We need a six-axis arc welding robot for fabrication shops. They run their own cells and pay for their own repairs, so a fitter must be able to change a motor or the cabling on site, and wearing parts should be ones he can buy. Plan on 1,500 a year, at a middle price: cost matters, but not more than accuracy. We're a foundry with a machine shop. We cut our own gears but have no gear grinder, so grinding the teeth goes out.

It has to reach 1.45 m from its turning axis to the wrist centre and carry 5 kg, torch included, with the centre of mass up to 200 mm ahead of the wrist centre and 100 mm to the side. The three big axes should do at least 130°/s and the wrist axes 280°/s, also when they move together. It must swing right round to serve fixtures on all sides. The forearm must also work 45° below level in front and go over the top to do the same behind. The wrist should tilt 100° each way and the flange turn 360° each way. We want it back on the same point within 0.1 mm. Keep it under 300 kg with the torch.

It bolts to our customers' pedestals with three M16: two at the rear, 400 mm apart, on 35 mm locating sleeves, and one on the centre line 395 mm ahead of them. The tool end is ISO 9409-1-40-4-M6. The cabinet exists: six 230 V three-phase drive outputs and 24 V. Bring 8 bar air and at least six signal wires up to the forearm's root. There's spatter everywhere, so no cables where they can burn or snag. It must know its position after a weekend without power, its joints must be releasable by hand, and a runaway of any of the three big axes must be caught even if the electronics fail.

The designer's answer:

**What 1.45 m and 5 kg ask of the joints**

The shoulder axis stands 150 mm ahead of the turning axis. A 700 mm lower arm and 600 mm from elbow to wrist centre make up the rest: 150 + 700 + 600 = 1,450 mm.

The worst static load is on axis 2 with the arm level. I estimate 43 kg of lower arm at 0.25 m, 24 kg of elbow at 0.7 m, 9.5 kg of forearm at 1.12 m, 2 kg of wrist at 1.3 m and the payload at 1.52 m. That is 48.4 kg m × 9.81 = 475 N m. The elbow sees about 90 N m. The payload's centre can lie √(200² + 100²) = 224 mm from the wrist centre. Axes 4 and 5 therefore see 5 × 9.81 × 0.224 = 11 N m, plus a little for the tilting body, and axis 6 sees 5 × 9.81 × 0.1 = 4.9 N m.

**A motor at the elbow**

Axis 3 could be driven from the frame through a parallel rod, which keeps its motor low. But a parallelogram has dead points half a turn apart, and 45° below level in front to 45° below level behind, over the top, is 270°. So the elbow motor and its gears ride in the upper arm housing, and the joint turns from 65° below level in front to 65° below level behind.

The forearm runs in the robot's middle plane. The lower arm stands to one side of it, bolted to both joints.

**Three spur stages for the big axes**

A bought cycloidal reducer would be shorter, but it is replaced whole and leaves our hobs idle. Spur gears on standard bearings suit this shop and this buyer.

Axes 1 and 2 need about 130:1. Two equal stages would be 11.4:1 each, and a 14-tooth pinion of module 2.5 would then need a wheel 400 mm across. Three stages keep the wheel to 253 mm: 100/14 × 86/17 × 68/19 = 129.3. Both axes share the same gears and the same 1.4 kW motor.

- **Axes 1 and 2:** 4.4 N m × 129.3 × 0.92 = about 520 N m continuous, and three times that for seconds. The peak puts 1,570 / 0.125 = 12.6 kN on teeth 32 mm wide.
- **Axis 3:** 1.6 × 101.3 × 0.92 = 149 N m.

Each output runs in one bolted crossed roller bearing, which takes thrust, side load and tipping in 28 mm of width (18 mm at the elbow). The outputs have 0.3 mm of play in their registers. The fitter pushes them toward the pinion until the backlash is gone, then tightens them. Gears are 16MnCr5, hobbed and case-hardened here; their flanks are ground outside.

**Two motions through one forearm**

Motors at the wrist would sit in the spatter. Two of 1.3 kg would also add 2.6 × 9.81 × 0.6 = 15 N m to axes 2 and 3. All three wrist motors therefore sit by the elbow on one bracket. Belts drive the forearm's gears, a 17 mm tube and an 8 mm rod inside it.

The reduction has to come after these shafts. If the rod carried the flange's peak of 16 N m over 388 mm, it would wind up by 11°. With 13:1 in the wrist it carries 0.33 × 2 × 3 = 2 N m and winds up 1.4°, which is 0.1° at the flange. Each fork prong holds a bought 30:1 hypoid set; mitre gears turn the last corner.

Continuous torques are 33, 16 and 8 N m for axes 4, 5 and 6. In the last mesh of axis 4, a split gear with four 84 N springs at 38 mm gives nearly 13 N m. That exceeds the payload's weight moment, so the mesh stays closed at rest.

**Stopping a runaway after a whole turn**

A fixed stop on axis 1 would cost the width of its own lug. Here a dog on the turning part pushes a loose ring, and the ring's head meets one of two polyurethane blocks on the base. The ring's own 58° of travel gives back the whole turn.

I estimate 240 J at full speed and reach. The blocks answer with 26 kN at 182 mm on axis 1 (4,700 N m) and 40 kN at 127 mm on axis 2 (5,080 N m). Twelve M8 screws hold each bearing carrier by friction: 12 × 23.8 kN × 0.15 × 0.141 m = about 6,000 N m. At the motors' 4,500 rpm, though, a runaway turns axis 2 at 209°/s and hits with 5,080 × 209/160 = 6,640 N m, more than these screws hold. The motor's 1,570 N m and the arm's weight, 2,045 N m in all, still push, which makes it 2,045 + √(6,640² + 2,045²) = about 9,000 N m. At rated speed, with nothing pushing, the rear block gives 5.4° and stops the arm just short of motor 2; in a runaway the arm strikes it. Axis 3 has a buffer on a 20 mm pin.

On the pedestal, 9,000 N m over the 357 mm from one bolt to the line through the other two pulls 25 kN, against the 91 kN proof load of an M16 of class 8.8.

**Iron below, aluminium above**

Base, frame, deck, shoulder housing and gear cover are sand-cast iron: stiff, heavily cored, and close enough to the turning axis for their mass to matter little to the motors. The lower arm is ductile iron round one core, with 7 mm walls; aluminium of the same section would bend more than twice as far.

From the elbow on, each kilogram costs axis 2 about 7 N m or more of the 45 left over. Upper arm housing, hood, nose and wrist fork are therefore A356. At 1,500 a year they justify permanent dies, which ask for draft and straight core pulls. The forearm tube stays in ductile iron for its bearing seats.

**Cables that twist inside the joints**

The harness rises through a 54 mm bore in axis 1, loops outside from the frame to the hollow lower arm, and crosses the elbow through a 38 mm bore. It fills about a fifth of each bore. The cables lie loose in acetal liners and twist over 900 mm and 630 mm. Spatter would burn through the air hose in the outside loop, so the loop's sleeve is silicone-coated aramid cloth. The torch's hose needs a jacket of the same cloth, which isn't in the model yet.

Every motor has its own screened cable. A 6 mm air hose and eight user wires come out at the hood. A board in the base reads the six resolvers and counts turns on a lithium cell when the power is off. Six buttons by the sockets each release one brake, using the cabinet's 24 V. In a power cut that would leave someone pinned, so a 24 V battery unit of 1.2 Ah comes with the robot, in a box of its own. It is wired at the cabinet into the buttons' line alone and is kept charged there. One brake takes 0.4 A, so it can be held open for up to 1.2 / 0.4 = 3 hours.

**Building it and opening it again**

Shafts get their wheels and bearings at the bench, and each train is lowered into its housing in mesh. Frame, deck and shoulder housing become one gear unit that bolts to the base. Lower arm, upper arm and harness follow, then covers, oil and calibration at gauge holes on each joint.

The plate and hood looms unplug from the trunk. The hood then comes off once its air hose is pulled from the fitting; the socket plate also needs the resolver plugs and an earth screw undone. Motor 1 sits above its oil level and lifts straight out. Motor 2 lies below its level, so that gearbox must be drained first. Motor 3 turns with the elbow, and sits above its oil when the forearm hangs.

The brakes that hold arm and torch up come out with motors 2 to 6, so the repair instructions begin by putting the arm where it can't fall:

- **Motor 2:** the lower arm is driven forward to 120°, toward a clear side, and let down the last degree onto its front stop with the release button. If the motor is dead, the arm is let down in a sling. At most 475 N m then rests on the block, which is 475 / 0.127 = 3.7 kN of the 40 kN it can take.
- **Motor 3:** the lower arm is leant 45° forward, toward a clear side, because the elbow's travel ends 25° short of straight down when it is upright. The forearm is hung straight down, and its brake is released until it is still. If the motor is dead, the forearm is let down in a sling. Taking out the 2.8 kg motor, 66 mm to one side, shifts the balance by 2.8 × 9.81 × 0.066 = 1.8 N m. Against the forearm's 90 N m that is a turn of about 1°.
- **Motors 4 to 6:** their brakes hold the torch, which can swing down with 11 N m, so it must first be let down with the buttons.

**Check against the brief**

- **Reach:** met, 1,450 mm.
- **Payload:** met on torque for axes 3 to 6, at 90 of 149, 11 of 33, 11 of 16 and 4.9 of 8 N m. Not shown for axis 2, which has only about 9% in hand at full stretch, on estimated masses: the arm must be weighed, and lightened if it is over.
- **Speed:** met. The big axes are rated at 150 to 170°/s. With all wrist axes at 280°/s, motor 6 needs 39 × 93.3 + 140 = 3,780 of its 4,500 rpm. At their single-axis ratings of 400 and 460°/s, axes 5 and 6 together can ask for more than it has, so the controller is set to slow them.
- **Travel:** met. Axis 1 turns ±180°, the forearm reaches 65° below level at both ends, the wrist tilts ±103° and the flange turns ±400°. Beyond about 105° of tilt the torch adapter's lug can meet a prong at some flange angles, so the range ends short of that.
- **Repeatability of 0.1 mm:** to be tested.
- **Mass under 300 kg:** not shown yet. The budget is 253.5 kg with the tool; the sum of the pieces is nearer 272 kg, only 9% under the limit. The first robot is to be weighed with oil and cables.
- **Pedestal and tool flange:** met. The rear holes are 400 mm apart with 35 mm seats, and the front one is 240 + 155 = 395 mm ahead; the flange has four M6 on a 40 mm circle.
- **Cabinet:** open. The voltages fit, but the cabinet's data must still confirm 6 A for each main motor, three times that for seconds, 2.8 A at 24 V and an RS-422 line.
- **Air and signals:** met, with 10 bar fittings of 4 mm bore and eight wires.
- **Cables out of the spatter:** missed in part. From the frame to the lower arm the trunk runs outside in a sleeved loop of about 790 mm, and motors 1 and 2 have outside leads of up to about 470 mm, in sheaths made for spatter. The torch's own hose hangs free and still bare, as does the collision sensor's 85 mm lead.
- **Position after a weekend, and release by hand:** met. At the 0.02 A that its lead is laid out for, the 3.6 Ah cell lasts 180 h, about three weekends; the board's real draw must be measured to set when it is changed. The buttons work from the cabinet's 24 V and, in a power cut, from the battery unit.
- **Runaway:** missed on axes 1 and 2. Axis 3 can reach 4,500 / 101.3 × 6 = 267°/s, against a rated 170, and its stop has yet to be worked out for that. All three are to be tested. The carrier screws depend on friction, and have a margin of only about 1.2 at rated speed with nothing pushing. With motor and weight, axis 2 gives 2,045 + √(5,080² + 2,045²) = 7,520 N m, more than they hold.
- **Repair:** met for motors, with the draining of axis 2 as the price, and with the arm on its stop for motor 2, the forearm hanging for motor 3 and the torch let down for motors 4 to 6. Changing the trunk through the window behind the socket plate is to be tested. Bearings, belts and seals are bought, but the elbow bearing is made to order, the hypoid sets are ground to order, and the spur gears come from us. We stock elbow bearings and hypoid sets as spares, so that a fitter needn't wait for them to be made.
- **Price:** not costed, which must be done before release.

Two risks remain. At the end of axis 1's travel the two 9 mm cables bend to about 46 mm radius, where 68 is usual. The motor cables are therefore a fine-stranded torsion grade, but how long they last at that bend is untested. Their maker must rate them for 46 mm, or their path must be widened. And the upper arm housing's thick rear shelf has room for only a small riser, so we section the first casting there before more are poured.

Next, neither of them in the model below yet, and both hold up its release:

1. Pin the carriers to their housings after the mesh is set, and size pins and all stops for 4,500 rpm with the motor still pushing; longer blocks cost room, and axis 2 must give up some backward travel to clear its motor.
2. Put a sheet cover over the motor leads, the jacket over torch hose and sensor lead, and guides on trunk loop and torch hose; try them for snagging.

design.py (build123d, millimetres) builds the pieces and their assembly, and ends with product, the parts list, where each made piece names the folder of its shop programs. Its other words: bodies: what moves as one, the first standing still; joins: how the copies of a body hold; joints: a tree, each at 0 in the pose drawn; stops: copies that meet at the end of a range; couples: gears, screws, belts and cables; followers: pushed along until they touch; cables: drawn only; order: each copy with the way it comes from, and how far; show: about six seconds of the product at work; stands: false if it is held, hung or bolted down; mounted: what a wall, door or bench holds; pushed: stays until it is moved on; yearly: how many are made in a year; spec: the ratings, loads, sizes and flows of such a product; drives: what moves each axis; tools: tool points with their payload; harnesses: wires and cables with their ends, holds and runs, cut to length. Part 1 of 5:

FILE: design.py
from bisect import bisect
from collections import defaultdict, namedtuple
from itertools import accumulate
from math import acos, asin, atan2, copysign, cos, degrees, dist, hypot, pi, radians, sin, sqrt, tan

from build123d import *


# ---------------------------------------------------------------- the words that sizes are given in

Gear = namedtuple("Gear", "module teeth start end shift", defaults=[0])
Key = namedtuple("Key", "width length middle shaft run_out", defaults=[0])  # DIN 6885 A; run_out: the seat is open toward that end
Turned = namedtuple("Turned", "outside inside gear key", defaults=[(), None, None])  # steps (diameter or (from, to), start, end, FIT)
Cut = namedtuple("Cut", "kind side at top floor d pitch", defaults=[0, 0])  # side: where the tool comes from; at: along the other two axes
Bearing = namedtuple("Bearing", "name bore outside width")
Spring = namedtuple("Spring", "wire outer active_coils free_length fitted_length")
Buffer = namedtuple("Buffer", "shore radius level seat face")  # the first of a pair: x and z of its middle, y of its seat and of the face that is struck
FIT = True  # a seat that is finished to its fit, and ground on shafts and gears
# A plan is a list of circles (x, y, radius) joined by tangents, anticlockwise; a negative radius is a hollow corner.


def polar(radius, angle, centre=(0, 0)):
    return centre[0] + radius * cos(radians(angle)), centre[1] + radius * sin(radians(angle))


def heading(a, b):
    return degrees(atan2(b[1] - a[1], b[0] - a[0]))


def ring_of(d, count, start=0, centre=(0, 0)):
    return [polar(d / 2, start + 360 * k / count, centre) for k in range(count)]


def corners(x0, x1, y0, y1, r):
    """The plan of a rectangle with round corners."""
    return [(x1 - r, y1 - r, r), (x0 + r, y1 - r, r), (x0 + r, y0 + r, r), (x1 - r, y0 + r, r)]


def square(centre, side, r):
    return corners(centre[0] - side / 2, centre[0] + side / 2, centre[1] - side / 2, centre[1] + side / 2, r)


def grown(plan, by):
    return [(x, y, r + by) for x, y, r in plan]


def placed(plan, at, angle=0):
    """A plan or a list of points, turned about its origin and then moved."""
    return [(*polar(hypot(*p[:2]), heading((0, 0), p) + angle, at), *p[2:]) for p in plan]


def centres(a, b):
    """Centre distance of two gears whose shifts cancel."""
    return a.gear.module * (a.gear.teeth + b.gear.teeth) / 2


def apex(a, from_a, b, from_b):
    """The point at these distances from a and b, to the left of the line from a to b."""
    span = dist(a, b)
    return polar(from_a, heading(a, b) + degrees(acos((from_a**2 + span**2 - from_b**2) / (2 * from_a * span))), a)


def sunk_holes(side, at, cast, floor, d):
    """Holes drilled in a jig before milling, with a mouth that sinks the fixture's screws below the finished face."""
    return [Cut("jig", side, at, cast, floor, d), Cut("jig", side, at, cast, cast + copysign(7.5, floor - cast), 16 if d > 6 else 14)]


def gauge_hole(side, at, skin):
    """One of the two holes, on either side of a joint, that are in line at its zero; a bridge gauge in them sets the turn count"""
    return Cut("jig dowel", side, [at], skin + int(side[0] + "1"), skin - int(side[0] + "3"), 3)


def mirrored(plan):
    return [(x, -y, r) for x, y, r in reversed(plan)]


def swapped(points):
    return [(p[1], p[0], *p[2:]) for p in reversed(points)]


def fan(near, far, angle, inset=0, r=4):
    """The plan of a lug on +x. Its flanks lie this far inside two radii at the angle."""
    edge = placed([(x, inset + r, r) for x in (near, far)], (0, 0), -angle)
    return edge + mirrored(edge)


def both_stops(plan):
    """A plan at an axis's first end stop, near +x, and its mirror image at the second, near -y."""
    return plan, [(-y, -x, r) for x, y, r in reversed(plan)]


def buffer_holes(buffer):
    """The tapped holes in the seats of a pair of buffers."""
    _, radius, level, seat, face = buffer
    floor = seat + copysign(14, seat - face)
    return [Cut("tap", side, [(way * radius, level)], way * seat, way * floor, 6) for side, way in zip(("+Y", "-X") if face > seat else ("-Y", "+X"), (1, -1))]


def carrier_screws(pinion_angle):
    """The ring of screws in a bearing carrier's rim; the pinion lies between two of them."""
    return ring_of(282, 12, pinion_angle + 15)


# ---------------------------------------------------------------- axes

SHOULDER_AHEAD, SHOULDER_HIGH = 150, 486.5
LOWER_ARM, FOREARM_SEAM, FOREARM, FLANGE_OUT = 700, 314, 600, 65
POSE = (60, 28, 6, 50, 74, 0)
RANGES = ((-180, 180), (-90, 120), (-245, 65), (-200, 200), (-103, 103), (-400, 400))  # beyond about 105 degrees of tilt the torch adapter's lug can meet the fork
SPEEDS = (150, 160, 170, 320, 400, 460)

# ---------------------------------------------------------------- shop practice

CENTRE = [(0, 0)]
DRAFT, LEAD_IN = 1.5, 0.5
EDGE_BREAK = 0.3  # the programs take this off the cut edges that a hand meets; they are drawn square
SHUT_OFF = 4  # a wall leans by so many degrees where the halves of a die shut on each other through it
BOSS_BLEND, BLEND, WIDE_BLEND = 3, 6, 10  # fillets on the castings' outsides
SAND_STOCK, DIE_STOCK = 3, 2
PRESS = 0.03  # a shaft is this much over the bore that it is pressed into
SNUG = 0.02  # a lighter press, for small or thin hubs and for rings that must stay put
SEAT = 0.01  # a shaft is this much over the bore of its bearing, k5; most outer rings are a push fit, H7
PILOT = 0.05  # a spigot is this much under its register
SLIDE = 0.02  # and a ground or reamed fit that is slid together has this much play
# Of each pair of dowels the first is round and the second a diamond pin, which takes up the scatter of their distance
MESH_PLAY = 0.3  # the outputs of axes 1 to 3 are pushed toward their pinions within this, until the backlash is gone, and then tightened
BACKLASH = 0.01  # off the teeth of each gear; gears on fixed centres are sorted by tooth thickness, and paired to their bores
SHIM = 0.5  # picked at assembly, in steps of 0.025, for a light preload or to set a mesh
END_FLOAT = 0.3  # of a shaft whose two ball bearings lie between shoulders without a shim
GASKET, GASKET_GAP = 1, 0.8  # free and squeezed
# Teeth are hobbed and case-hardened, and then go out to have their flanks ground to ISO 1328 grade 5. The shop has no gear grinder, so its hob is set to the finished size
# Axes 1 to 3 run in oil, axes 4 to 6 in grease. The joint faces of these rooms and of the cable cowl get flange sealant, and every screw thread locker
STRONG_SCREWS = ("M6x20", "M6x55", "M8x30", "M8x60")  # class 12.9; at 16 and 38 N m, the hubs and wheels of axis 3 hold 670 N m, those of axes 1 and 2 hold 2900, and their carriers 5900
DRILL_POINT, JIG_POINT, COLLAR_MILL = 140, 118, 20
STOP_PIN, STOP_DEEP, STOP_BOSS, BUFFER, STOP_LUG = 20, 30, 42, (63, 20), 9  # end stop of axis 3: a pin in a cast boss carries a buffer, which meets a lug of this half width
STOP_LONG = STOP_DEEP + BUFFER[1]
# At full speed, reach and load, axes 1 and 2 each bring 240 J to their end stops. These are blocks of polyurethane, bonded to a steel plate, which stand against cast horns and give 30 % of their length
BUFFER_WIDE, BUFFER_HIGH, BUFFER_PLATE, STOP_MIDDLE = 50, 40, 5, -45
OVERRUN = 1  # degrees between the end of a range and its stop
PITCH = {2.5: 0.45, 3: 0.5, 4: 0.7, 5: 0.8, 6: 1, 8: 1.25, 10: 1.5}
KEY_DEPTH = {2: (1.2, 1), 3: (1.8, 1.4), 4: (2.5, 1.8), 5: (3, 2.3), 6: (3.5, 2.8), 8: (4, 3.3)}  # in the shaft, in the hub
CAP_HEAD = {2.5: (4.5, 2), 3: (5.5, 2.5), 4: (7, 3), 5: (8.5, 4), 6: (10, 5), 8: (13, 6), 10: (16, 8)}  # ISO 4762: head, socket

FRONT_NEEDLES, REAR_NEEDLES, THRUST = Bearing("HK1010", 10, 14, 10), Bearing("HK1210", 12, 16, 10), Bearing("F8-16M", 8, 16, 5)
B6000, B6003, B71805 = Bearing("6000", 10, 26, 8), Bearing("6003", 17, 35, 10), Bearing("71805", 25, 37, 7)
B6202, B6805, B6812 = Bearing("6202", 15, 35, 11), Bearing("6805", 25, 37, 7), Bearing("6812", 60, 78, 10)
B30202, B32004, B32006 = Bearing("30202", 15, 35, 11.75), Bearing("32004", 20, 42, 15), Bearing("32006", 30, 55, 17)
CAGE_ROOM, CAGE_NECK = {B30202: 2, B32004: 3, B32006: 3}, 35  # DIN 5418: the room that a cage needs beyond its cup's back, and the largest shoulder at the small end of a 32006
MAIN_BEARING, ELBOW_BEARING = Bearing("main", 115, 240, 28), Bearing("elbow", 55, 130, 18)  # crossed rollers, bolted rings; the elbow's is a special size, with ten M6 for its torque

# ---------------------------------------------------------------- gearboxes of axes 1 and 2, 129.3 : 1; z from the hub's outer face inward

MAIN_INNER, MAIN_OUTER = ring_of(139, 12), ring_of(217, 12, 15)
HUB_HIGH, DRUM_FACE, GEAR_WALL, TOP_BEARINGS = 26, 40, 115, 166
LOW_BEARINGS = GEAR_WALL - 2
DRUM_REGISTER, HUB_PILOT, WHEEL_ROOM = 266, 100, [(0, 0, 131)]
PINION_1_ANGLE, PINION_2_ANGLE = 193, -44
CARRIER_1_TURN, CARRIER_2_TURN = STOP_MIDDLE + 180, sum(RANGES[1]) / 2 - 90 - STOP_MIDDLE  # the stops lie opposite the middles of the ranges
CARRIER_1_SCREWS, CARRIER_2_SCREWS = carrier_screws(PINION_1_ANGLE - CARRIER_1_TURN), carrier_screws(PINION_2_ANGLE - CARRIER_2_TURN)
CARRIER_FACE, CARRIER_BODY = 4, 264
MAIN_HUB = Turned([(HUB_PILOT - PILOT, -5, 0, FIT), (160, 0, HUB_HIGH, FIT), (115 + SNUG, HUB_HIGH, 34, FIT)], [(70, -5, 34, FIT)])
MAIN_HUB_CUTS = [Cut("hole", "+Z", MAIN_INNER, HUB_HIGH, -1, 9)]
CARRIER_RIM, CARRIER_BORES = [(296, HUB_HIGH, DRUM_FACE), (DRUM_REGISTER - MESH_PLAY, DRUM_FACE, 48, FIT)], [(190, CARRIER_FACE, HUB_HIGH, FIT), (MAIN_BEARING.outside, HUB_HIGH, 48, FIT)]
CARRIER_1_HOLES, CARRIER_2_HOLES = [[Cut("tap", "+Z", MAIN_OUTER, HUB_HIGH, 13, 8), Cut("hole", "+Z", at, DRUM_FACE, HUB_HIGH - 4, 9)] for at in (CARRIER_1_SCREWS, CARRIER_2_SCREWS)]
DOG_BORE, DOG_END, DOG_ANGLE = 224, -8, 12  # the carrier of axis 1 has a dog on +x, of this half angle, which drives the stop ring
CARRIER = Turned([(CARRIER_BODY, DOG_END, HUB_HIGH), *CARRIER_RIM], [(DOG_BORE, DOG_END, CARRIER_FACE), *CARRIER_BORES])
# The carrier of axis 2 has a horn with a buffer at each end. Either stops the arm with 40 kN, 5100 N m, in 5.4 degrees, short of motor 2
SHOULDER_BUFFER = Buffer(shore=95, radius=127, level=-18, seat=-17, face=28)
HORN_BORE, HORN_END = 2 * SHOULDER_BUFFER.radius - BUFFER_WIDE, SHOULDER_BUFFER.level - BUFFER_HIGH / 2
SHOULDER_CARRIER = Turned([(294, HORN_END, HUB_HIGH), *CARRIER_RIM], [(HORN_BORE, HORN_END, CARRIER_FACE), *CARRIER_BORES])
SHOULDER_CARRIER_CUTS = [*[Cut("pocket", "-Z", plan, HORN_END, CARRIER_FACE - 1) for plan in both_stops(corners(85, 160, SHOULDER_BUFFER.seat, SHOULDER_BUFFER.seat + 24, 11))],
                         Cut("spot", "-Z", CARRIER_2_SCREWS, HUB_HIGH - SAND_STOCK, HUB_HIGH, 15)]
MAIN_WHEEL = Turned([(115, 48, 54, FIT), (162, 54, 57), (253, 57, 89)], [(80, 48, 71), (215, 71, 89)], Gear(2.5, 100, 57, 89, -0.4))
MAIN_WHEEL_CUTS = [Cut("hole", "+Z", MAIN_INNER, 71, 53, 9)]
# The pinion's two cones bear on each other through the second wheel's hub and a shim, which sets their preload; the hub stands proud of its seat
SHIM_OUTSIDE, PINION_SHIM, HUB_PROUD = 31, 1, 1
SECOND_HUB_END = TOP_BEARINGS - PINION_SHIM
MAIN_PINION = Turned([(42, 56, 96 - CAGE_ROOM[B32006]), (CAGE_NECK, 96 - CAGE_ROOM[B32006], 96), (30 + SEAT, 96, LOW_BEARINGS, FIT), (28 + PRESS, LOW_BEARINGS, SECOND_HUB_END - HUB_PROUD, FIT), (20 + SEAT, SECOND_HUB_END - HUB_PROUD, 180, FIT)], (), Gear(2.5, 14, 56, 96, 0.4), Key(8, 40, 139, 28))
SECOND_WHEEL = Turned([(40, 0, 5), (110, 5, 29), (40, 29, 52)], [(28, 0, 52, FIT)], Gear(1.25, 86, 5, 29), MAIN_PINION.key)
LAY_SHAFT = Turned([(15 + SEAT, -10, 0, FIT), (17 + PRESS, 0, 21, FIT), (23.75, 21, 51), (18, 51, 53 - END_FLOAT), (15 + SEAT, 53 - END_FLOAT, 63, FIT)], (), Gear(1.25, 17, 21, 51), Key(5, 14, 13, 17))
FIRST_WHEEL = Turned([(70, 5, 21)], [(17, 5, 21, FIT)], Gear(1, 68, 5, 21), LAY_SHAFT.key)
MOTOR_PINION = Turned([(12 + SNUG, -20, 0, FIT), (16, 0, 3), (21, 3, 21)], (), Gear(1, 19, 3, 21), Key(4, 14, -10, 12))
TUBE_BORE, TUBE_TOP, LINER_PRESS = 62, GEAR_WALL + 2, 0.09
CABLE_TUBE = Turned([(70 + 2 * PRESS, 4, 34, FIT), (74, 34, 38), (70, 38, TUBE_TOP, FIT)], [(TUBE_BORE, 4, TUBE_TOP)])
TUBE_LINER = Turned([(TUBE_BORE - 1, -26, 77), (TUBE_BORE + LINER_PRESS, 77, TUBE_TOP), (69, TUBE_TOP, 120)], [((58, 54), -26, -20), (54, -20, 110), ((54, 57), 110, 116), ((57, 66), 116, 120)])

Motor = namedtuple("Motor", "name flange plate spigot circle screw shaft")  # flange's side and thickness, pitch circle, shaft's length
MAIN_MOTOR, ELBOW_MOTOR, WRIST_MOTOR = Motor("Main motor", 96, 12, 80, 100, 6, 30), Motor("Elbow motor", 80, 8, 70, 90, 5, 47), Motor("Wrist motor", 56, 8, 40, 63, 4, 30)

# ---------------------------------------------------------------- base: x forward, y to the left, z up from the floor

BASE_PLAN = [(0, 0, 233), (-364, 228, 14), (-364, -228, 14)]
BASE_DECK, BASE_BACK, BASE_TOP, BASE_WALL = 92, 134, 130, 9
BACK_FRONT, SLOPE_ANGLE, SLOPE_LEVEL, SLOPE_MIDDLE = -212, 60, 330, -106  # the sloping back, square to itself and along itself
FLOOR_BOLTS, FOOT_HIGH = [(240, 0), (-155, 200), (-155, -200)], 45  # for three M16, which belong to the pedestal; guide sleeves 35 H8 at the rear two
BOLT_POCKETS = [corners(212, 320, -34, 34, 14), corners(-196, -114, 168, 300, 14), corners(-196, -114, -300, -168, 14)]
BASE_RIBS = (0, 64, 128, -64, -128)
BOTTOM_LEVEL = 8
BOTTOM_SCREWS = [(x, side * y) for x, y in (polar(214, 25), polar(214, 85), (-235, 220), (-330, 222)) for side in (1, -1)]
BASE_CLIP, EARTH_SCREWS, BASE_POSTS = (-150, 18), [(-185, 75), (-205, 120)], 64  # posts under the deck
STOP_HOLES, STOP_SEAT, FLOOR_SEAT = [(-40, 205), (-40, -205)], BASE_DECK - 2, FOOT_HIGH - 2  # the holes take the fixture's screws, and are then plugged
# Axis 1 makes a whole turn, so its dog takes a loose ring along by a fan-shaped finger, until the finger's head meets a buffer on the base. Either buffer stops it with 26 kN, 4700 N m, in 5.7 degrees. The carrier keeps the ring down
BASE_BUFFER = Buffer(shore=90, radius=182, level=114, seat=65, face=0)
RING_BORE, RING_OUTSIDE, RING_LEVEL, RING_THICK, RING_HEAD, WELD_LAND = 166, 212, 121, 12, 25, 10
FINGER_ANGLE = (-STOP_MIDDLE - DOG_ANGLE - OVERRUN) / 2  # half of the fan
RING_SWING = FINGER_ANGLE + DOG_ANGLE + OVERRUN
HORN_FOOT, HORN_CREST, HORN_TOP = [(131, 66, 5), (204, 66, 5), (184, 98, 8), (113, 98, 8)], [(136, 67.5, 5), (202, 67.5, 5), (192, 80, 8), (132, 80, 8)], BASE_BACK
SIDE_RELIEF = [(*polar(229, 17), 16), (0, 0, 244), (-82, 231, 16), (0, 0, -211)]  # the rim is cut back, so that the base stands on its three feet
BASE_RELIEFS = [SIDE_RELIEF, mirrored(SIDE_RELIEF), [(-228, 234, 16), (-364, 228, 25), (-364, -228, 25), (-228, -234, 16), (-344, -206, -14), (-344, 206, -14)]]
BASE_JIG = [Cut("jig", "+Z", STOP_HOLES, BASE_DECK, 70, 8), Cut("jig", "+Z", FLOOR_BOLTS, FOOT_HIGH, -4, 18.5)]
BASE_CUTS = [
    Cut("face", "-Z", None, -SAND_STOCK, 0),
    *[Cut("pocket", "-Z", plan, 0, 2) for plan in BASE_RELIEFS],
    Cut("spot", "-Z", [BASE_CLIP, *EARTH_SCREWS], BASE_POSTS - 4, BASE_POSTS, 22),
    Cut("spot", "-Z", MAIN_INNER, 104, 108, 19),
    Cut("seat", "-Z", FLOOR_BOLTS[1:], 0, 12, 35),
    Cut("tap", "-Z", BOTTOM_SCREWS, BOTTOM_LEVEL, BOTTOM_LEVEL + 11, 5),
    Cut("tap", "-Z", [BASE_CLIP, *EARTH_SCREWS], BASE_POSTS, BASE_POSTS + 13, 6),
    Cut("recess", "+Z", CENTRE, BASE_TOP + SAND_STOCK, BASE_TOP, 176),
    Cut("collar", "+Z", CENTRE, BASE_TOP, RING_LEVEL, RING_BORE - 0.5),
    *[Cut("pocket", "+Z", plan, HORN_TOP, BASE_DECK + 1) for plan in both_stops(corners(145, 222, BASE_BUFFER.seat - 23, BASE_BUFFER.seat, 11))],
    Cut("spot", "+Z", FLOOR_BOLTS, FOOT_HIGH + 1, FLOOR_SEAT, 38),
    Cut("spot", "+Z", STOP_HOLES, BASE_DECK + 1, STOP_SEAT, 26),
    Cut("seat", "+Z", CENTRE, BASE_TOP, BASE_TOP - 6, HUB_PILOT),
    Cut("hole", "+Z", MAIN_INNER, BASE_TOP, 107, 9),
    Cut("tap", "+Z", STOP_HOLES, STOP_SEAT, STOP_SEAT - 16, 10),
]
BASE_HOLES = [*buffer_holes(BASE_BUFFER), gauge_hole("-Y", (0, 76), -231)]
PLATE_SCREWS = [(x, y) for x in (-50, 50) for y in (-212, -72, 72, 212)]
POWER_SOCKET, ROUND_SOCKETS, AIR_INLET, PLATE_EARTH = (0, 182), [(0, 20), (20, 82), (-20, 82)], (0, 52), (30, 50)
BRAKE_BUTTONS = [(x, y) for y in (138, 113) for x in (26, 0, -26)]  # one for each axis
POWER_SCREWS = [(x, POWER_SOCKET[1] + y) for x in (-41.5, 41.5) for y in (-16, 16)]  # heavy-duty housing, size 10 B
SOCKET_WINDOW = corners(-41, 41, -206, 206, 12)
SLOPE_CUTS = [
    Cut("face", "+Z", None, SLOPE_LEVEL + SAND_STOCK, SLOPE_LEVEL),
    Cut("spot", "+Z", [(SLOPE_MIDDLE + x, y) for x, y in POWER_SCREWS], SLOPE_LEVEL, SLOPE_LEVEL - 2, 8),  # room for the screws' tips
    Cut("pocket", "+Z", placed(SOCKET_WINDOW, (SLOPE_MIDDLE, 0)), SLOPE_LEVEL, SLOPE_LEVEL - 12),
    Cut("tap", "+Z", [(SLOPE_MIDDLE + x, y) for x, y in PLATE_SCREWS], SLOPE_LEVEL, SLOPE_LEVEL - 13, 5),
]
SOCKET_PLATE = (116, 444, 4)  # x up the slope
SOCKET_PLAN = corners(-SOCKET_PLATE[0] / 2, SOCKET_PLATE[0] / 2, -SOCKET_PLATE[1] / 2, SOCKET_PLATE[1] / 2, 8)
BATTERY_CLIP = (-11, -2)  # on the plate's inside, so that the battery comes out with it
BOARD, BOARD_AT, BOARD_STANDOFF = (150, 72, 1.6), (0, -122), 12
BOARD_PLAN = corners(-BOARD[0] / 2, BOARD[0] / 2, -BOARD[1] / 2, BOARD[1] / 2, 3)
BOARD_HOLES = [(x, y) for x in (-70, 0, 70) for y in (-31, 31)]

# ---------------------------------------------------------------- turning frame and its deck

FRAME_PLAN = [(150, 5, 108), (0, 0, 180), (-140, 55, 130), (-140, -45, 130), (0, 0, 180)]
DECK_PLAN = [(150, 5, 93), (20, 60, 100), (-165, 85, 75), (-150, -40, 90), (0, 0, -52), (80, -50, 28)]
STEP_PLAN = [(-122, 130, 22), (-165, 85, 67), (-166, -25, 66)]
FRAME_LOW, FRAME_TOP, DECK_TOP, STEP_TOP, MOTOR_1_PAD, IRON_WALL = 140, BASE_TOP + GEAR_WALL, 290, 319, 325, 8
MOTOR_1, PINION_1 = (-162, 62), polar(centres(MAIN_WHEEL, MAIN_PINION), PINION_1_ANGLE)
LAY_1 = apex(PINION_1, centres(SECOND_WHEEL, LAY_SHAFT), MOTOR_1, centres(FIRST_WHEEL, MOTOR_PINION))
DECK_SCREWS = [(-225, -62), (-150, -118), (-68, -16), (-228, 50), (-210, 129), (-100, 148), (0, 64), (138, 100), (231, 5)]  # from below
DECK_DOWELS = [(-196, -103), (20, 148)]
FOOT_SCREWS = [(166, 60), (205, 52), (166, -52), (205, -45), (85, -52), (95, 20)]  # through frame and deck into the shoulder housing
FOOT_DOWELS = [(125, -52), (195, 5)]
FRAME_CLIPS, DECK_PLUG = [(23, -112), (-115, -143)], (-185, -50)
# The room of axis 1 is filled through its breather, to the mark on the dipstick at the top bearings, and is drained at the skirt
DRAIN_ASIDE = 16
FRAME_DRAIN = Cut("tap", "-Y", [(DRAIN_ASIDE, 185)], -179, -167, 10, 1)
FRAME_HOLES = [FRAME_DRAIN._replace(kind="jig", floor=-127, d=9), FRAME_DRAIN, gauge_hole("-Y", (0, 148), -180)]
COWL_FOOT, COWL_SCREWS, COWL_SEAT, COWL_TOP = [(0, 0, 49.5), (-43, -71, 8), (43, -71, 8)], [(side * x, y) for x, y in ((42, -40), (40, -68)) for side in (1, -1)], FRAME_TOP + 6, 289
ENTRY, ENTRY_ENDS = 40, (-78, -62)  # the square mouth of the cowl over the cable tube, which a split rubber block fills
COWL_CUTS = [
    Cut("face", "-Z", None, FRAME_TOP - DIE_STOCK, FRAME_TOP),
    Cut("hole", "-Z", COWL_SCREWS, FRAME_TOP, COWL_SEAT + 1, 5.5),
]
FRAME_OIL_WAYS = [(-95, -65), (-85, 80), (60, 95), (108, -30)]
FRAME_JIG = sunk_holes("+Z", FRAME_OIL_WAYS, FRAME_TOP + SAND_STOCK, FRAME_TOP - 11, 7)
FRAME_CUTS = [
    Cut("face", "+Z", None, FRAME_TOP + SAND_STOCK, FRAME_TOP),
    Cut("seat", "+Z", CENTRE, FRAME_TOP, FRAME_TOP - 10, 90),
    Cut("seat", "+Z", [PINION_1], FRAME_TOP, BASE_TOP + 96, B32006.outside),
    Cut("recess", "+Z", [PINION_1], BASE_TOP + 96, BASE_TOP + 53, 48),
    Cut("seat", "+Z", [LAY_1], FRAME_TOP, BASE_TOP + 102, B6202.outside),
    Cut("recess", "+Z", [LAY_1], BASE_TOP + 102, BASE_TOP + 101, 28),
    Cut("hole", "+Z", DECK_SCREWS, FRAME_TOP, FRAME_TOP - 11, 9),
    Cut("hole", "+Z", FOOT_SCREWS, FRAME_TOP, FRAME_TOP - 11, 11),
    Cut("dowel", "+Z", DECK_DOWELS, FRAME_TOP, FRAME_TOP - 10, 8),
    Cut("tap", "+Z", FRAME_CLIPS, FRAME_TOP, FRAME_TOP - 13, 6),
    Cut("tap", "+Z", COWL_SCREWS, FRAME_TOP, FRAME_TOP - 11.5, 5),
    Cut("recess", "-Z", CENTRE, BASE_TOP + DRUM_FACE - SAND_STOCK, BASE_TOP + DRUM_FACE, 304),
    Cut("seat", "-Z", CENTRE, BASE_TOP + DRUM_FACE, BASE_TOP + 49, DRUM_REGISTER),
    Cut("spot", "-Z", DECK_SCREWS + FOOT_SCREWS, FRAME_TOP - 12, FRAME_TOP - 8, 19),
    Cut("tap", "-Z", carrier_screws(PINION_1_ANGLE), BASE_TOP + DRUM_FACE, BASE_TOP + DRUM_FACE + 19, 8),
]
DECK_JIG = [Cut("jig", "+Z", DECK_DOWELS + FOOT_DOWELS, DECK_TOP + SAND_STOCK, FRAME_TOP - 4, 7), Cut("jig", "+Z", [MOTOR_1, DECK_PLUG], MOTOR_1_PAD + SAND_STOCK, 305, 7),
            Cut("jig", "+Z", FOOT_SCREWS, DECK_TOP + SAND_STOCK, FRAME_TOP - 4, 11)]
DECK_CUTS = [
    Cut("face", "-Z", None, FRAME_TOP - SAND_STOCK, FRAME_TOP),
    Cut("recess", "-Z", [PINION_1], BASE_TOP + TOP_BEARINGS - SAND_STOCK, BASE_TOP + TOP_BEARINGS, 60),
    Cut("recess", "-Z", [LAY_1], BASE_TOP + TOP_BEARINGS - SAND_STOCK, BASE_TOP + TOP_BEARINGS, 50),
    Cut("seat", "-Z", [PINION_1], BASE_TOP + TOP_BEARINGS, BASE_TOP + 181, B32004.outside),
    Cut("recess", "-Z", [PINION_1], BASE_TOP + 181, BASE_TOP + 181 + CAGE_ROOM[B32004], 35),
    Cut("seat", "-Z", [LAY_1], BASE_TOP + TOP_BEARINGS, BASE_TOP + 177, B6202.outside),
    Cut("recess", "-Z", [LAY_1], BASE_TOP + 177, BASE_TOP + 178, 28),
    Cut("dowel", "-Z", DECK_DOWELS, FRAME_TOP, FRAME_TOP + 11, 8),
    Cut("tap", "-Z", DECK_SCREWS, FRAME_TOP, FRAME_TOP + 20, 8),
    Cut("pocket", "+Z", corners(45, 250, -95, 100, 30), DECK_TOP + SAND_STOCK, DECK_TOP),
    Cut("pocket", "+Z", corners(-94, 16, -140, 46, 12), DECK_TOP + SAND_STOCK, DECK_TOP),  # room for motor 2 and its pad
    Cut("face", "+Z", None, MOTOR_1_PAD + SAND_STOCK, MOTOR_1_PAD),
    Cut("seat", "+Z", [MOTOR_1], MOTOR_1_PAD, MOTOR_1_PAD - 4, MAIN_MOTOR.spigot),
    Cut("hole", "+Z", [MOTOR_1], MOTOR_1_PAD - 4, 300, 25),
    Cut("dowel", "+Z", FOOT_DOWELS, DECK_TOP, DECK_TOP - 10, 8),
    Cut("spot", "+Z", [DECK_PLUG], STEP_TOP + 1, STEP_TOP - 1.5, 19),
    Cut("tap", "+Z", ring_of(MAIN_MOTOR.circle, 4, 45, MOTOR_1), MOTOR_1_PAD, MOTOR_1_PAD - 10, 6),
    Cut("tap", "+Z", [DECK_PLUG], STEP_TOP - 1.5, STEP_TOP - 12, 10, 1),
]

# ---------------------------------------------------------------- shoulder housing and gear cover, about axis 2: x to the rear, y up, z to the left

HUB_2_ASIDE = -75  # the hub's face, from the robot's middle plane
DRUM_PLAN = [(0, 0, 160), (-128, -135, 30), (-65, -175, 25), (70, -175, 25)]
EYE_PLAN, EYE, EYE_HOLE = [(155, 116, 36), (60, 136, 20), (130, -10, 20), (198, 21, -40)], (155, 116), 40
COVER_PLAN = [(3, 2, 88), (-9, -128, -14), (27, -164, 22), (222, -166, 20), (186, -100, 56)]
SHOULDER_PARTING, SHOULDER_SIDE, COVER_FACE, MOTOR_2_PAD, SOLE = 90, 112, 235, 84, DECK_TOP - SHOULDER_HIGH
MOTOR_2, PINION_2 = (189, -144), polar(centres(MAIN_WHEEL, MAIN_PINION), PINION_2_ANGLE)
LAY_2 = apex(PINION_2, centres(SECOND_WHEEL, LAY_SHAFT), MOTOR_2, centres(FIRST_WHEEL, MOTOR_PINION))
COVER_SCREWS = [(-43, 58), (55, 56), (127, -5), (200, -67), (224, -168), (103, -170), (21, -113), (-49, -46), (25, -167)]
COVER_DOWELS = [(230, -128), (-73, 8)]
COVER_BOSSES, COVER_DISC = [(-40, 32), (54, 32), (7, -49)], (156, -146)
# Ribs tie the cover's two bearing bosses to each other and to the lugs in its wall
COVER_RIBS = [(PINION_2, end) for end in (LAY_2, COVER_SCREWS[2], COVER_SCREWS[5], COVER_SCREWS[6])] + [(LAY_2, end) for end in (COVER_SCREWS[3], COVER_DOWELS[0])]
RIB_ROOT, RIB_BLEND, RIB_EDGE = 8, 3, TOP_BEARINGS + 4  # thickness at the cover's face, fillet, and level of the free edge
SHOULDER_OIL_WAYS = [(5, 65), (-45, -10), (40, -90), (100, -20)]
LEVEL_PLUG, LEVEL_SEAT = (170, -45), SHOULDER_PARTING + 1.5  # axis 2 is filled here until it runs over, which covers its output mesh; the plug in the cover drains it
RIM_RISER = polar((DRUM_PLAN[0][2] + WHEEL_ROOM[0][2]) / 2, 120)  # feeds the drum's rim opposite the foot, and is ground flush before painting
SHOULDER_HOLES = [gauge_hole("-X", (0, 48), -159.3)]
SHOULDER_JIG = sunk_holes("+Z", SHOULDER_OIL_WAYS, GEAR_WALL + SAND_STOCK, 100, 7)
SHOULDER_CUTS = [
    Cut("pocket", "+Z", grown(COVER_PLAN, 3), GEAR_WALL + SAND_STOCK, GEAR_WALL),
    Cut("seat", "+Z", [PINION_2], GEAR_WALL, 96, B32006.outside),
    Cut("recess", "+Z", [PINION_2], 96, 53, 48),
    Cut("seat", "+Z", [LAY_2], GEAR_WALL, 102, B6202.outside),
    Cut("recess", "+Z", [LAY_2], 102, 101, 28),
    Cut("dowel", "+Z", COVER_DOWELS, GEAR_WALL, GEAR_WALL - 10, 8),
    Cut("tap", "+Z", COVER_SCREWS, GEAR_WALL, GEAR_WALL - 15, 8),
    Cut("recess", "-Z", CENTRE, DRUM_FACE - SAND_STOCK, DRUM_FACE, 300),
    Cut("seat", "-Z", CENTRE, DRUM_FACE, 49, DRUM_REGISTER),
    Cut("pocket", "-Z", square(MOTOR_2, 102, 14), MOTOR_2_PAD - SAND_STOCK, MOTOR_2_PAD),
    Cut("seat", "-Z", [MOTOR_2], MOTOR_2_PAD, MOTOR_2_PAD + 4, MAIN_MOTOR.spigot),
    Cut("hole", "-Z", [MOTOR_2], MOTOR_2_PAD + 4, GEAR_WALL + 1, 25),
    Cut("tap", "-Z", carrier_screws(PINION_2_ANGLE), DRUM_FACE, DRUM_FACE + 19, 8),
    Cut("tap", "-Z", ring_of(MAIN_MOTOR.circle, 4, 45, MOTOR_2), MOTOR_2_PAD, MOTOR_2_PAD + 10, 6),
    Cut("spot", "-Z", [LEVEL_PLUG], SHOULDER_PARTING - 1, LEVEL_SEAT, 19),
    Cut("hole", "-Z", [LEVEL_PLUG], LEVEL_SEAT, GEAR_WALL + 1, 9),
    Cut("tap", "-Z", [LEVEL_PLUG], LEVEL_SEAT, LEVEL_SEAT + 11, 10, 1),
    Cut("face", "-Y", None, SOLE - 4, SOLE),
    Cut("dowel", "-Y", [(SHOULDER_AHEAD - x, y - HUB_2_ASIDE) for x, y in FOOT_DOWELS], SOLE, SOLE + 11, 8),
    Cut("tap", "-Y", [(SHOULDER_AHEAD - x, y - HUB_2_ASIDE) for x, y in FOOT_SCREWS], SOLE, SOLE + 20, 10),
]
COVER_JIG = sunk_holes("-Z", COVER_SCREWS, GEAR_WALL - SAND_STOCK, 175, 6) + [Cut("jig", "+Z", COVER_SCREWS, COVER_FACE, 172, 6)]
COVER_HOLES = [Cut("jig", "-Z", COVER_SCREWS, GEAR_WALL, 175, 9), Cut("jig", "+Z", COVER_SCREWS, 222, 172, 9)]
COVER_CUTS = [
    Cut("face", "-Z", None, GEAR_WALL - SAND_STOCK, GEAR_WALL),
    Cut("recess", "-Z", [PINION_2], TOP_BEARINGS - SAND_STOCK, TOP_BEARINGS, 60),
    Cut("recess", "-Z", [LAY_2], TOP_BEARINGS - SAND_STOCK, TOP_BEARINGS, 50),
    Cut("seat", "-Z", [PINION_2], TOP_BEARINGS, 181, B32004.outside),
    Cut("seat", "-Z", [LAY_2], TOP_BEARINGS, 177, B6202.outside),
    Cut("dowel", "-Z", COVER_DOWELS, GEAR_WALL, GEAR_WALL + 11, 8),
    Cut("spot", "+Z", COVER_SCREWS, COVER_FACE + 1, 222, 15),
    Cut("spot", "+Z", [COVER_DISC], COVER_FACE + 8, COVER_FACE + 5, 15),
    Cut("spot", "+Z", COVER_BOSSES, COVER_FACE + 8, COVER_FACE + 5, 26),
    Cut("tap", "+Z", COVER_BOSSES, COVER_FACE + 5, COVER_FACE - 9, 8),
    Cut("tap", "+Z", [COVER_DISC], COVER_FACE + 5, COVER_FACE - 11, 10, 1),
]

# ---------------------------------------------------------------- lower arm: x from axis 2 to axis 3, y forward, z to the left from the hub's face

ARM_PARTING, ARM_BACK, ARM_WALL, HEAD_FACE, HEAD_SEAT = -105, -145, 7, -36, -61
ARM_ROWS = [(0, -88, 80, -142, -41, 7), (110, -82, 68, -142, -42, 7), (180, -78, 64, -142, -44, 7), (260, -75, 61, -142, -54, 7),
            (400, -69, 56, -142, -55, 7), (530, -63, 50, -142, -55, 7), (LOWER_ARM, -56, 50, -142, -55, 7)]  # x, y from and to, z from and to, fullness
ARM_HUB, ARM_HEAD, ARM_DISC, ARM_MARK = 105, 72, (344, -7, 36), (184, 26, 14)
ARM_COVER_PLAN = [(0, 0, 100), (150, -113, -60), (610, -94, -42), (LOWER_ARM, 0, 68), (605, 80, -42), (150, 100, -60)]
ARM_WINDOWS = [[(0, 0, 83)], [(250, -7, 27), (410, -7, 27)], [(LOWER_ARM, 0, 51)]]
ARM_COVER_SCREWS = ring_of(184, 8, 22.5) + [(x, -7 + y) for x in (230, 380, 530) for y in (-36, 36)] + ring_of(120, 3, 0, (LOWER_ARM, 0))
ARM_CLIPS, ARM_EARTH, ARM_POSTS = [(250, 7), (305, 7)], (400, 8), -92
FOOT_LUG = fan(80, 148, STOP_MIDDLE + 180 - (RANGES[1][1] - RANGES[1][0]) / 2 - OVERRUN, SHOULDER_BUFFER.face)  # its flanks meet the buffers flat on
HEAD_LUG = corners(LOWER_ARM - 120, LOWER_ARM - 40, -STOP_LUG, STOP_LUG, 5)
ARM_HOLES = [gauge_hole("+Y", (0, -16), 97.2), gauge_hole("+X", (0, -68), LOWER_ARM + 70)]
ELBOW_INNER, ELBOW_OUTER, ELBOW_PILOT = ring_of(72, 10), ring_of(116, 10, 18), 52
HEAD_SCREWS = [(LOWER_ARM + x, y) for x, y in ELBOW_INNER]
ARM_JIG = sunk_holes("+Z", MAIN_INNER[::3], SAND_STOCK, -26, 9) + sunk_holes("+Z", HEAD_SCREWS[::3], HEAD_FACE + SAND_STOCK, -64, 6.6)
ARM_CUTS = [
    Cut("face", "-Z", None, ARM_BACK - SAND_STOCK, ARM_BACK),
    Cut("spot", "-Z", MAIN_INNER, -26, -22, 16),
    Cut("spot", "-Z", HEAD_SCREWS, -64, HEAD_SEAT, 13),
    Cut("spot", "-Z", [*ARM_CLIPS, ARM_EARTH], ARM_POSTS - 4, ARM_POSTS, 22),
    Cut("tap", "-Z", ARM_COVER_SCREWS, ARM_BACK, ARM_BACK + 15, 5),
    Cut("tap", "-Z", [*ARM_CLIPS, ARM_EARTH], ARM_POSTS, ARM_POSTS + 13, 6),
    Cut("face", "+Z", None, SAND_STOCK, 0),
    Cut("recess", "+Z", [(LOWER_ARM, 0)], HEAD_FACE + SAND_STOCK, HEAD_FACE, 98),
    Cut("pocket", "+Z", grown(HEAD_LUG, 6), HEAD_FACE + SAND_STOCK, HEAD_FACE),
    Cut("seat", "+Z", CENTRE, 0, -6, HUB_PILOT),
    Cut("seat", "+Z", [(LOWER_ARM, 0)], HEAD_FACE, HEAD_FACE - 5, ELBOW_PILOT),
    Cut("hole", "+Z", MAIN_INNER, 0, -23, 9),
    Cut("hole", "+Z", HEAD_SCREWS, HEAD_FACE, -61, 6.6),
]

# ---------------------------------------------------------------- gearbox of axis 3, 101.3 : 1; z to the left from the robot's middle plane

HUB_3_ASIDE, ELBOW_FLOOR, LID_LOW, LID_TOP = HUB_2_ASIDE + HEAD_FACE, -89, -24, -8
ELBOW_BORE, ELBOW_HUB_END, ELBOW_STOP = 44, -14, [(-100, 0)]
ELBOW_HUB = Turned([(ELBOW_PILOT - PILOT, HUB_3_ASIDE - 4, HUB_3_ASIDE, FIT), (85, HUB_3_ASIDE, ELBOW_FLOOR, FIT), (55 + SNUG, ELBOW_FLOOR, -60, FIT), (50, -60, ELBOW_HUB_END, FIT)], [(ELBOW_BORE, HUB_3_ASIDE - 4, ELBOW_HUB_END)])
HUB_LINER = Turned([(ELBOW_BORE - 1, -139, -44), (ELBOW_BORE + LINER_PRESS, -44, ELBOW_HUB_END), (49, ELBOW_HUB_END, -11)], [((41, 38), -139, -134), (38, -134, -20), ((38, 40), -20, -15), ((40, 46), -15, -11)])
ELBOW_HUB_CUTS = [Cut("hole", "-Z", ELBOW_INNER, HUB_3_ASIDE, ELBOW_FLOOR + 1, 6.6)]
ELBOW_WHEEL = Turned([(86, -71, -69), (158.2, -69, -47)], [(55 + PILOT, -71, -59, FIT), (130, -59, -47)], Gear(2, 78, -69, -47, -0.45))
ELBOW_WHEEL_CUTS = [Cut("hole", "+Z", ELBOW_INNER, -59, -72, 6.6)]
ELBOW_PINION = Turned([(15 + SEAT, -82, -71, FIT), (20, -71, -70), (29.8, -70, -45), (20 + PRESS, -45, LID_LOW - SHIM, FIT), (15 + SEAT, LID_LOW - SHIM, -13, FIT)], (), Gear(2, 12, -70, -45, 0.45), Key(6, 16, -35.5, 20))
ELBOW_SECOND_WHEEL = Turned([(32, -45, -44), (95, -44, -26)], [(20, -45, -26, FIT)], Gear(1.25, 74, -44, -26), ELBOW_PINION.key)
MOTOR_3, PINION_3 = (90, -66), polar(centres(ELBOW_WHEEL, ELBOW_PINION), 10)
LAY_3 = apex(PINION_3, centres(ELBOW_SECOND_WHEEL, LAY_SHAFT), MOTOR_3, centres(FIRST_WHEEL, MOTOR_PINION))
LID_PLAN = [(0, 0, 93), (85, -92, 33), (118, -33, 49), (89, 16, 62)]
LID_SCREWS, LID_DOWELS = [[polar(LID_PLAN[k][2] - 5, angle, LID_PLAN[k]) for k, angle in places]
                          for places in (((0, 95), (0, 145), (0, 195), (0, 250), (1, 235), (2, -20), (3, 25), (3, 80)), ((2, 15), (0, 225)))]
LID_PLUG, LID_CLIP, LID_CLIP_POST = (25, -80), (66, 30), 20  # axis 3 is filled at the plug with the forearm hanging, until it runs over, which is below motor 3's opening
MOTOR_3_PAD = LID_TOP + 3
LID_CUTS = [
    Cut("face", "-Z", None, LID_LOW - DIE_STOCK, LID_LOW),
    Cut("seat", "-Z", CENTRE, LID_LOW, LID_LOW + 11, 65),
    *[cut for at, size in ((PINION_3, B30202), (LAY_3, B6202)) for cut in (
        Cut("seat", "-Z", [at], LID_LOW, LID_LOW + size.width, size.outside),
        Cut("recess", "-Z", [at], LID_LOW + size.width, LID_LOW + size.width + CAGE_ROOM.get(size, 0.5), 28))],
    Cut("dowel", "-Z", LID_DOWELS, LID_LOW, LID_LOW + 11, 6),
    Cut("hole", "-Z", LID_SCREWS, LID_LOW, LID_LOW + 11, 5.5),
    Cut("tap", "-Z", [LID_PLUG], LID_LOW, LID_LOW + 12, 10, 1),
    Cut("face", "+Z", None, MOTOR_3_PAD + DIE_STOCK, MOTOR_3_PAD),
    Cut("seat", "+Z", [MOTOR_3], MOTOR_3_PAD, MOTOR_3_PAD - 3.5, ELBOW_MOTOR.spigot),
    Cut("recess", "+Z", [MOTOR_3], MOTOR_3_PAD - 3.5, LID_LOW - 0.5, 25),
    Cut("recess", "+Z", CENTRE, LID_TOP - 2, LID_LOW + 10, 54),
    Cut("spot", "+Z", LID_SCREWS, LID_LOW + 10, LID_LOW + 8, 11),
    Cut("spot", "+Z", [LID_PLUG], LID_LOW + 10, LID_LOW + 8, 16),
    Cut("tap", "+Z", ring_of(ELBOW_MOTOR.circle, 4, 0, MOTOR_3), MOTOR_3_PAD, MOTOR_3_PAD - 10, 5),
    Cut("tap", "+Z", [LID_CLIP], MOTOR_3_PAD, MOTOR_3_PAD - 10, 6),
]

# ---------------------------------------------------------------- drives of axes 4, 5 and 6: x to the left, y up, z along the forearm from axis 3

NOSE_FACE, ROLL_FLOOR, ROLL_ROOF, NOSE_FLANGE, WRIST_SEAM = 168, 146, 176, 193, 475
ROLL_HUB, ROLL_SPLIT, ROLL_KEEPER = 158.9, 163.5, 1
ROLL_WHEEL = Turned([(60 - 2 * SLIDE, ROLL_HUB, ROLL_SPLIT, FIT), (97.2, ROLL_SPLIT, 175), (65, 175, ROLL_ROOF)], [(32, ROLL_HUB, 173), (60, 173, ROLL_ROOF, FIT)], Gear(1, 96, ROLL_SPLIT, 175, -0.4))
# Four springs of 84 N turn the scissor gear against the pinion's idle flanks with 12.7 N m, more than the payload's weight gives, so this mesh has no play
SCISSOR_GEAR = Turned([(97.2, 159, ROLL_SPLIT)], [(60, 159, ROLL_SPLIT, FIT)], ROLL_WHEEL.gear._replace(start=159, end=ROLL_SPLIT))
SCISSOR_SPRING, SPRING_RADIUS, SPRING_ANGLES = Spring(wire=1.2, outer=6, active_coils=8, free_length=18.5, fitted_length=15), 38, range(0, 360, 90)
# The pockets are longer than the fitted springs, at one end in the wheel and at the other in the scissor gear. So each spring bears on the wheel behind and on the scissor gear ahead, and spreads their teeth
SCISSOR_LEAD = 0.5  # the scissor gear enters the pinion first; the forearm is then turned against the springs, until the wheel's teeth follow
WHEEL_POCKETS, SCISSOR_POCKETS = [[placed(corners(-4.6, 4.6, -SCISSOR_SPRING.fitted_length / 2 - behind, SCISSOR_SPRING.fitted_length / 2 + ahead, 1.6), polar(SPRING_RADIUS, angle), angle) for angle in SPRING_ANGLES]
                                  for behind, ahead in ((0, SCISSOR_LEAD), (SCISSOR_LEAD, 0))]
SPRING_DEEP = SCISSOR_SPRING.outer / 2 + 0.05  # half of each spring lies in either gear
SCISSOR_CUTS = [Cut("pocket", "+Z", plan, ROLL_SPLIT, ROLL_SPLIT - SPRING_DEEP) for plan in SCISSOR_POCKETS]
ROLL_SCREWS, JOURNAL_END = ring_of(47, 6), ROLL_WHEEL.inside[1][1] + SHIM
ROLL_WHEEL_CUTS = [Cut("hole", "-Z", ROLL_SCREWS, ROLL_HUB, 174, 5.5), *[Cut("pocket", "-Z", plan, ROLL_SPLIT, ROLL_SPLIT + SPRING_DEEP) for plan in WHEEL_POCKETS]]
ROLL_PINION = Turned([(10 + SEAT, 139, ROLL_FLOOR, FIT), (12 + SNUG, ROLL_FLOOR, 157, FIT), (16.8, 157, 175), (12, 175, ROLL_ROOF), (10 + SEAT, ROLL_ROOF, 183, FIT)], (), Gear(1, 14, 157, 175, 0.4), Key(4, 8, 152, 12))
ROLL_IDLER = Turned([(50, 147, 157)], [(12, 147, 157, FIT)], Gear(1, 48, 147, 157), ROLL_PINION.key)
ROLL_SHAFT = Turned([(10 + SEAT, 109, ROLL_FLOOR, FIT), (14, ROLL_FLOOR, 147), (19, 147, 159), (14, 159, ROLL_ROOF), (10 + SEAT, ROLL_ROOF, 183, FIT)], (), Gear(1, 17, 147, 159), Key(3, 10, 116, 10))
PINION_4 = (0, -centres(ROLL_WHEEL, ROLL_PINION))

INPUT_4 = (0, PINION_4[1] - centres(ROLL_IDLER, ROLL_SHAFT))
DRIVE_TUBE, DRIVE_ROD = Turned([(17 + SEAT, 110, 486, FIT)], [(10, 110, 121), (9, 121, 475), (10, 475, 486)]), Turned([(8, 97, 495.5, FIT)])
TUBE_KEYS, ROD_KEYS = [Key(3, 10, 116, 17), Key(3, 8, 481, 17)], [Key(2, 10, 103.3, 8), Key(2, 8, 491.1, 8, 1)]
TUBE_GEAR = Turned([(22, WRIST_SEAM, 478), (62, 478, 486)], [(17 - SNUG, WRIST_SEAM, 486, FIT)], Gear(1, 60, 478, 486), TUBE_KEYS[1])
ROD_GEAR = Turned([(62, 487.1, 495.1)], [(8 - SNUG, 487.1, 495.1, FIT)], Gear(1, 60, 487.1, 495.1), ROD_KEYS[1])
SIDE_GEAR = Turned([(11, 0, 2), (28, 2, 10), (11, 10, 21)], [(6, 0, 21, FIT)], Gear(1, 26, 2, 10), Key(2, 16, 10.5, 6))
HYPOID_OFFSET, HYPOID_RATIO = 18, 30  # 60 teeth on 2 starts
# The crown wheels face each other and both pinions lie on one side of axis 5, so the two sets are mirror images. The offset is as seen on a wheel's teeth, with its pinion to the right
HYPOID_SETS = {5: ("Hypoid", "left-hand pinion below the centre of a right-hand wheel"), 6: ("Mirrored hypoid", "right-hand pinion above the centre of a left-hand wheel")}
SIDE_SHAFTS = [(side * sqrt(centres(TUBE_GEAR, SIDE_GEAR) ** 2 - HYPOID_OFFSET**2), HYPOID_OFFSET) for side in (1, -1)]
BELT_PITCH, BELT_TEETH, BELT_WIDE, BELT_SPAN, SMALL_PULLEY, LARGE_PULLEY = 3, 75, 9, 62.63, 16, 48  # GT3 225-3MGT-9
BELT_LAND, BELT_BACK, BELT_TOOTH = 0.38, 0.8, 1.15
MOTOR_FLAT, PULLEY_SCREW = 3.5, -8.5  # from the motor's axis, and from the belt's middle
FRONT_BELTS, REAR_BELT, WRIST_MOTORS = TUBE_KEYS[0].middle, ROD_KEYS[0].middle, 86
MOTOR_4, MOTOR_5, MOTOR_6 = polar(BELT_SPAN, -2, INPUT_4), polar(BELT_SPAN, 30), polar(BELT_SPAN, -30)
BRACKET, BRACKET_TABS, BRACKET_SCREW = (-127, 62, 92, 5), (54, -47, -121), 110  # y from and to, width, thickness

NOSE_PLAN = [(40, 50, 22), (0, -228, 302), (-40, 50, 22), (0, -49, 62)]
NOSE_SCREWS = [(side * x, y) for x, y in ((46, 55), (54, -28), (35, -88)) for side in (1, -1)]
NOSE_DOWELS = [(-46, -62), (0, 64)]
ROLL_ROOM = [(0, 0, 52), (-39, -55, -11), (0, -87.5, 17), (39, -55, -11)]
NOSE_CUTS = [
    Cut("face", "-Z", None, NOSE_FACE - DIE_STOCK, NOSE_FACE),
    Cut("pocket", "-Z", ROLL_ROOM, NOSE_FACE, ROLL_ROOF),
    Cut("seat", "-Z", CENTRE, ROLL_ROOF, ROLL_ROOF + B6812.width, B6812.outside),
    Cut("seat", "-Z", [PINION_4, INPUT_4], ROLL_ROOF, ROLL_ROOF + B6000.width + END_FLOAT, B6000.outside),
    Cut("recess", "-Z", [PINION_4, INPUT_4], ROLL_ROOF + B6000.width + END_FLOAT, ROLL_ROOF + 9, 20),
    Cut("dowel", "-Z", NOSE_DOWELS, NOSE_FACE, NOSE_FACE + 9, 6),
    Cut("hole", "-Z", NOSE_SCREWS, NOSE_FACE, NOSE_FLANGE + 1, 6.6),
    Cut("face", "+Z", None, FOREARM_SEAM + DIE_STOCK, FOREARM_SEAM),
    Cut("seat", "+Z", CENTRE, FOREARM_SEAM, 303, 90),
    Cut("seat", "+Z", CENTRE, 303, 292, B6812.outside),
    Cut("spot", "+Z", NOSE_SCREWS, NOSE_FLANGE + 14, NOSE_FLANGE - 1, 11.5),
]
NOSE_HOLES, FOREARM_HOLES = [gauge_hole("-X", (0, 308), -52.2)], [gauge_hole("-X", (0, 320), -50.9)]
FORK_SCREWS, FORK_DOWELS = [(x, y) for x in (-15, 15) for y in (-46, 46)], [(-44, -20), (44, -20)]
FOREARM_SKIN = [(51, 315), (47.5, 432), (49, 440), (58, 452), (60.5, 459), (61.5, WRIST_SEAM)]  # radius, z
FOREARM_ROOM = [(17, 140), (17, 190), (22, 200), (22, 300), (30, 322), (44, 328), (41, 432), (41, 450), (34, 457), (14, 459), (14, 510)]
FOREARM_JOURNAL = Turned([(60 + SEAT, JOURNAL_END, 188, FIT), ((60 + SEAT, 59), 188, 190), (59, 190, 288), ((59, 60 + SEAT), 288, 290), (60 + SEAT, 290, 302, FIT), (65, 302, 303), (70, 303, 315, FIT)])
FOREARM_CUTS = [
    Cut("face", "+Z", None, WRIST_SEAM + SAND_STOCK, WRIST_SEAM),
    Cut("seat", "+Z", CENTRE, WRIST_SEAM, WRIST_SEAM - B6003.width, B6003.outside - SNUG),
    Cut("spot", "+Z", SIDE_SHAFTS, WRIST_SEAM, WRIST_SEAM - 8, 12),  # room for the nuts of the wrist's pinions
    Cut("dowel", "+Z", FORK_DOWELS, WRIST_SEAM, WRIST_SEAM - 8, 6),
    Cut("tap", "+Z", FORK_SCREWS, WRIST_SEAM, WRIST_SEAM - 14, 6),
    Cut("tap", "-Z", ROLL_SCREWS, JOURNAL_END, 184.5, 5),
]

# ---------------------------------------------------------------- upper arm housing and hood, about axis 3: x to the rear, y up, z to the left

HOUSING_PLAN = [(-123, 69, 13), (-123, -130, 13), (95, -100, 45), (22, -5, 163), (139, 62, 34), (45, -497, 600)]
HOUSING_SHELVES = [corners(-48, 70, 60, 120, 8), [(126, -70, 8), (200, -139, 8), (200, 24, 8), (100, 24, 8)]]  # join the gearbox to the walls where the gap is too narrow to core
HOOD_PLAN = [(-117, 48, 13), (-119, -124, 13), (93, -96, 43), (22, -7, 155), (138, 42, 30), (50, -623, 700)]
BULGE_FOOT = [(38, -24, 14), (38, -121, 14), (94, -94, 43), (160, -22, 15)]
BULGE_TOP = [(54, -32, 13), (54, -115, 13), (94, -88, 40), (152, -32, 13)]
HOUSING_RIGHT, TUB_RIGHT, TUB_FLOOR, HOOD_SEAM, HOOD_FACE, HOOD_BULGE, HOOD_WALL = -107, -68, -60, 70, 105, 140, 4.5
HOOD_SCREWS = [(-126, 52), (-127, -34), (-125.5, -132.5), (10, -134), (150, -88), (171, 30), (54, 94.5)]
HOOD_BOSSES, HOOD_BOSS_FOOT = [(-19, 32), (-81, 32), (-51, -21)], 93.5
USER_SOCKETS, AIR_OUTLET, USER_FLOOR = [(60, 36), (140, 33)], (100, 42), 98
USER_RECESS, RECESS_SCREW = [(x, y, 23) for x, y in USER_SOCKETS], [(110, 22)]  # the screw takes a clip for the user's cable
BRACKET_POSTS = [(-BRACKET_SCREW, y) for y in BRACKET_TABS]
# The tub's thin floor freezes early, so the gearbox has risers of its own, on the lid's face and the bearing's seat
NECK_RISERS, SHELF_RISER, RING_RISER = [(-150, y) for y in (50, 0, -50)], (151, 0), polar(56, -20)
WALL_RISERS = [polar(LID_PLAN[k][2] - 5, angle, LID_PLAN[k]) for k, angle in ((0, 150), (0, 215), (3, 45))]
ELBOW_HEADS = HOUSING_RIGHT + 6.5  # the elbow bearing is screwed from outside, so that its mesh is set with the gearbox shut
ELBOW_HOLES = Cut("jig", "-Z", ELBOW_OUTER, HOUSING_RIGHT, ELBOW_FLOOR + 3, 6.6)
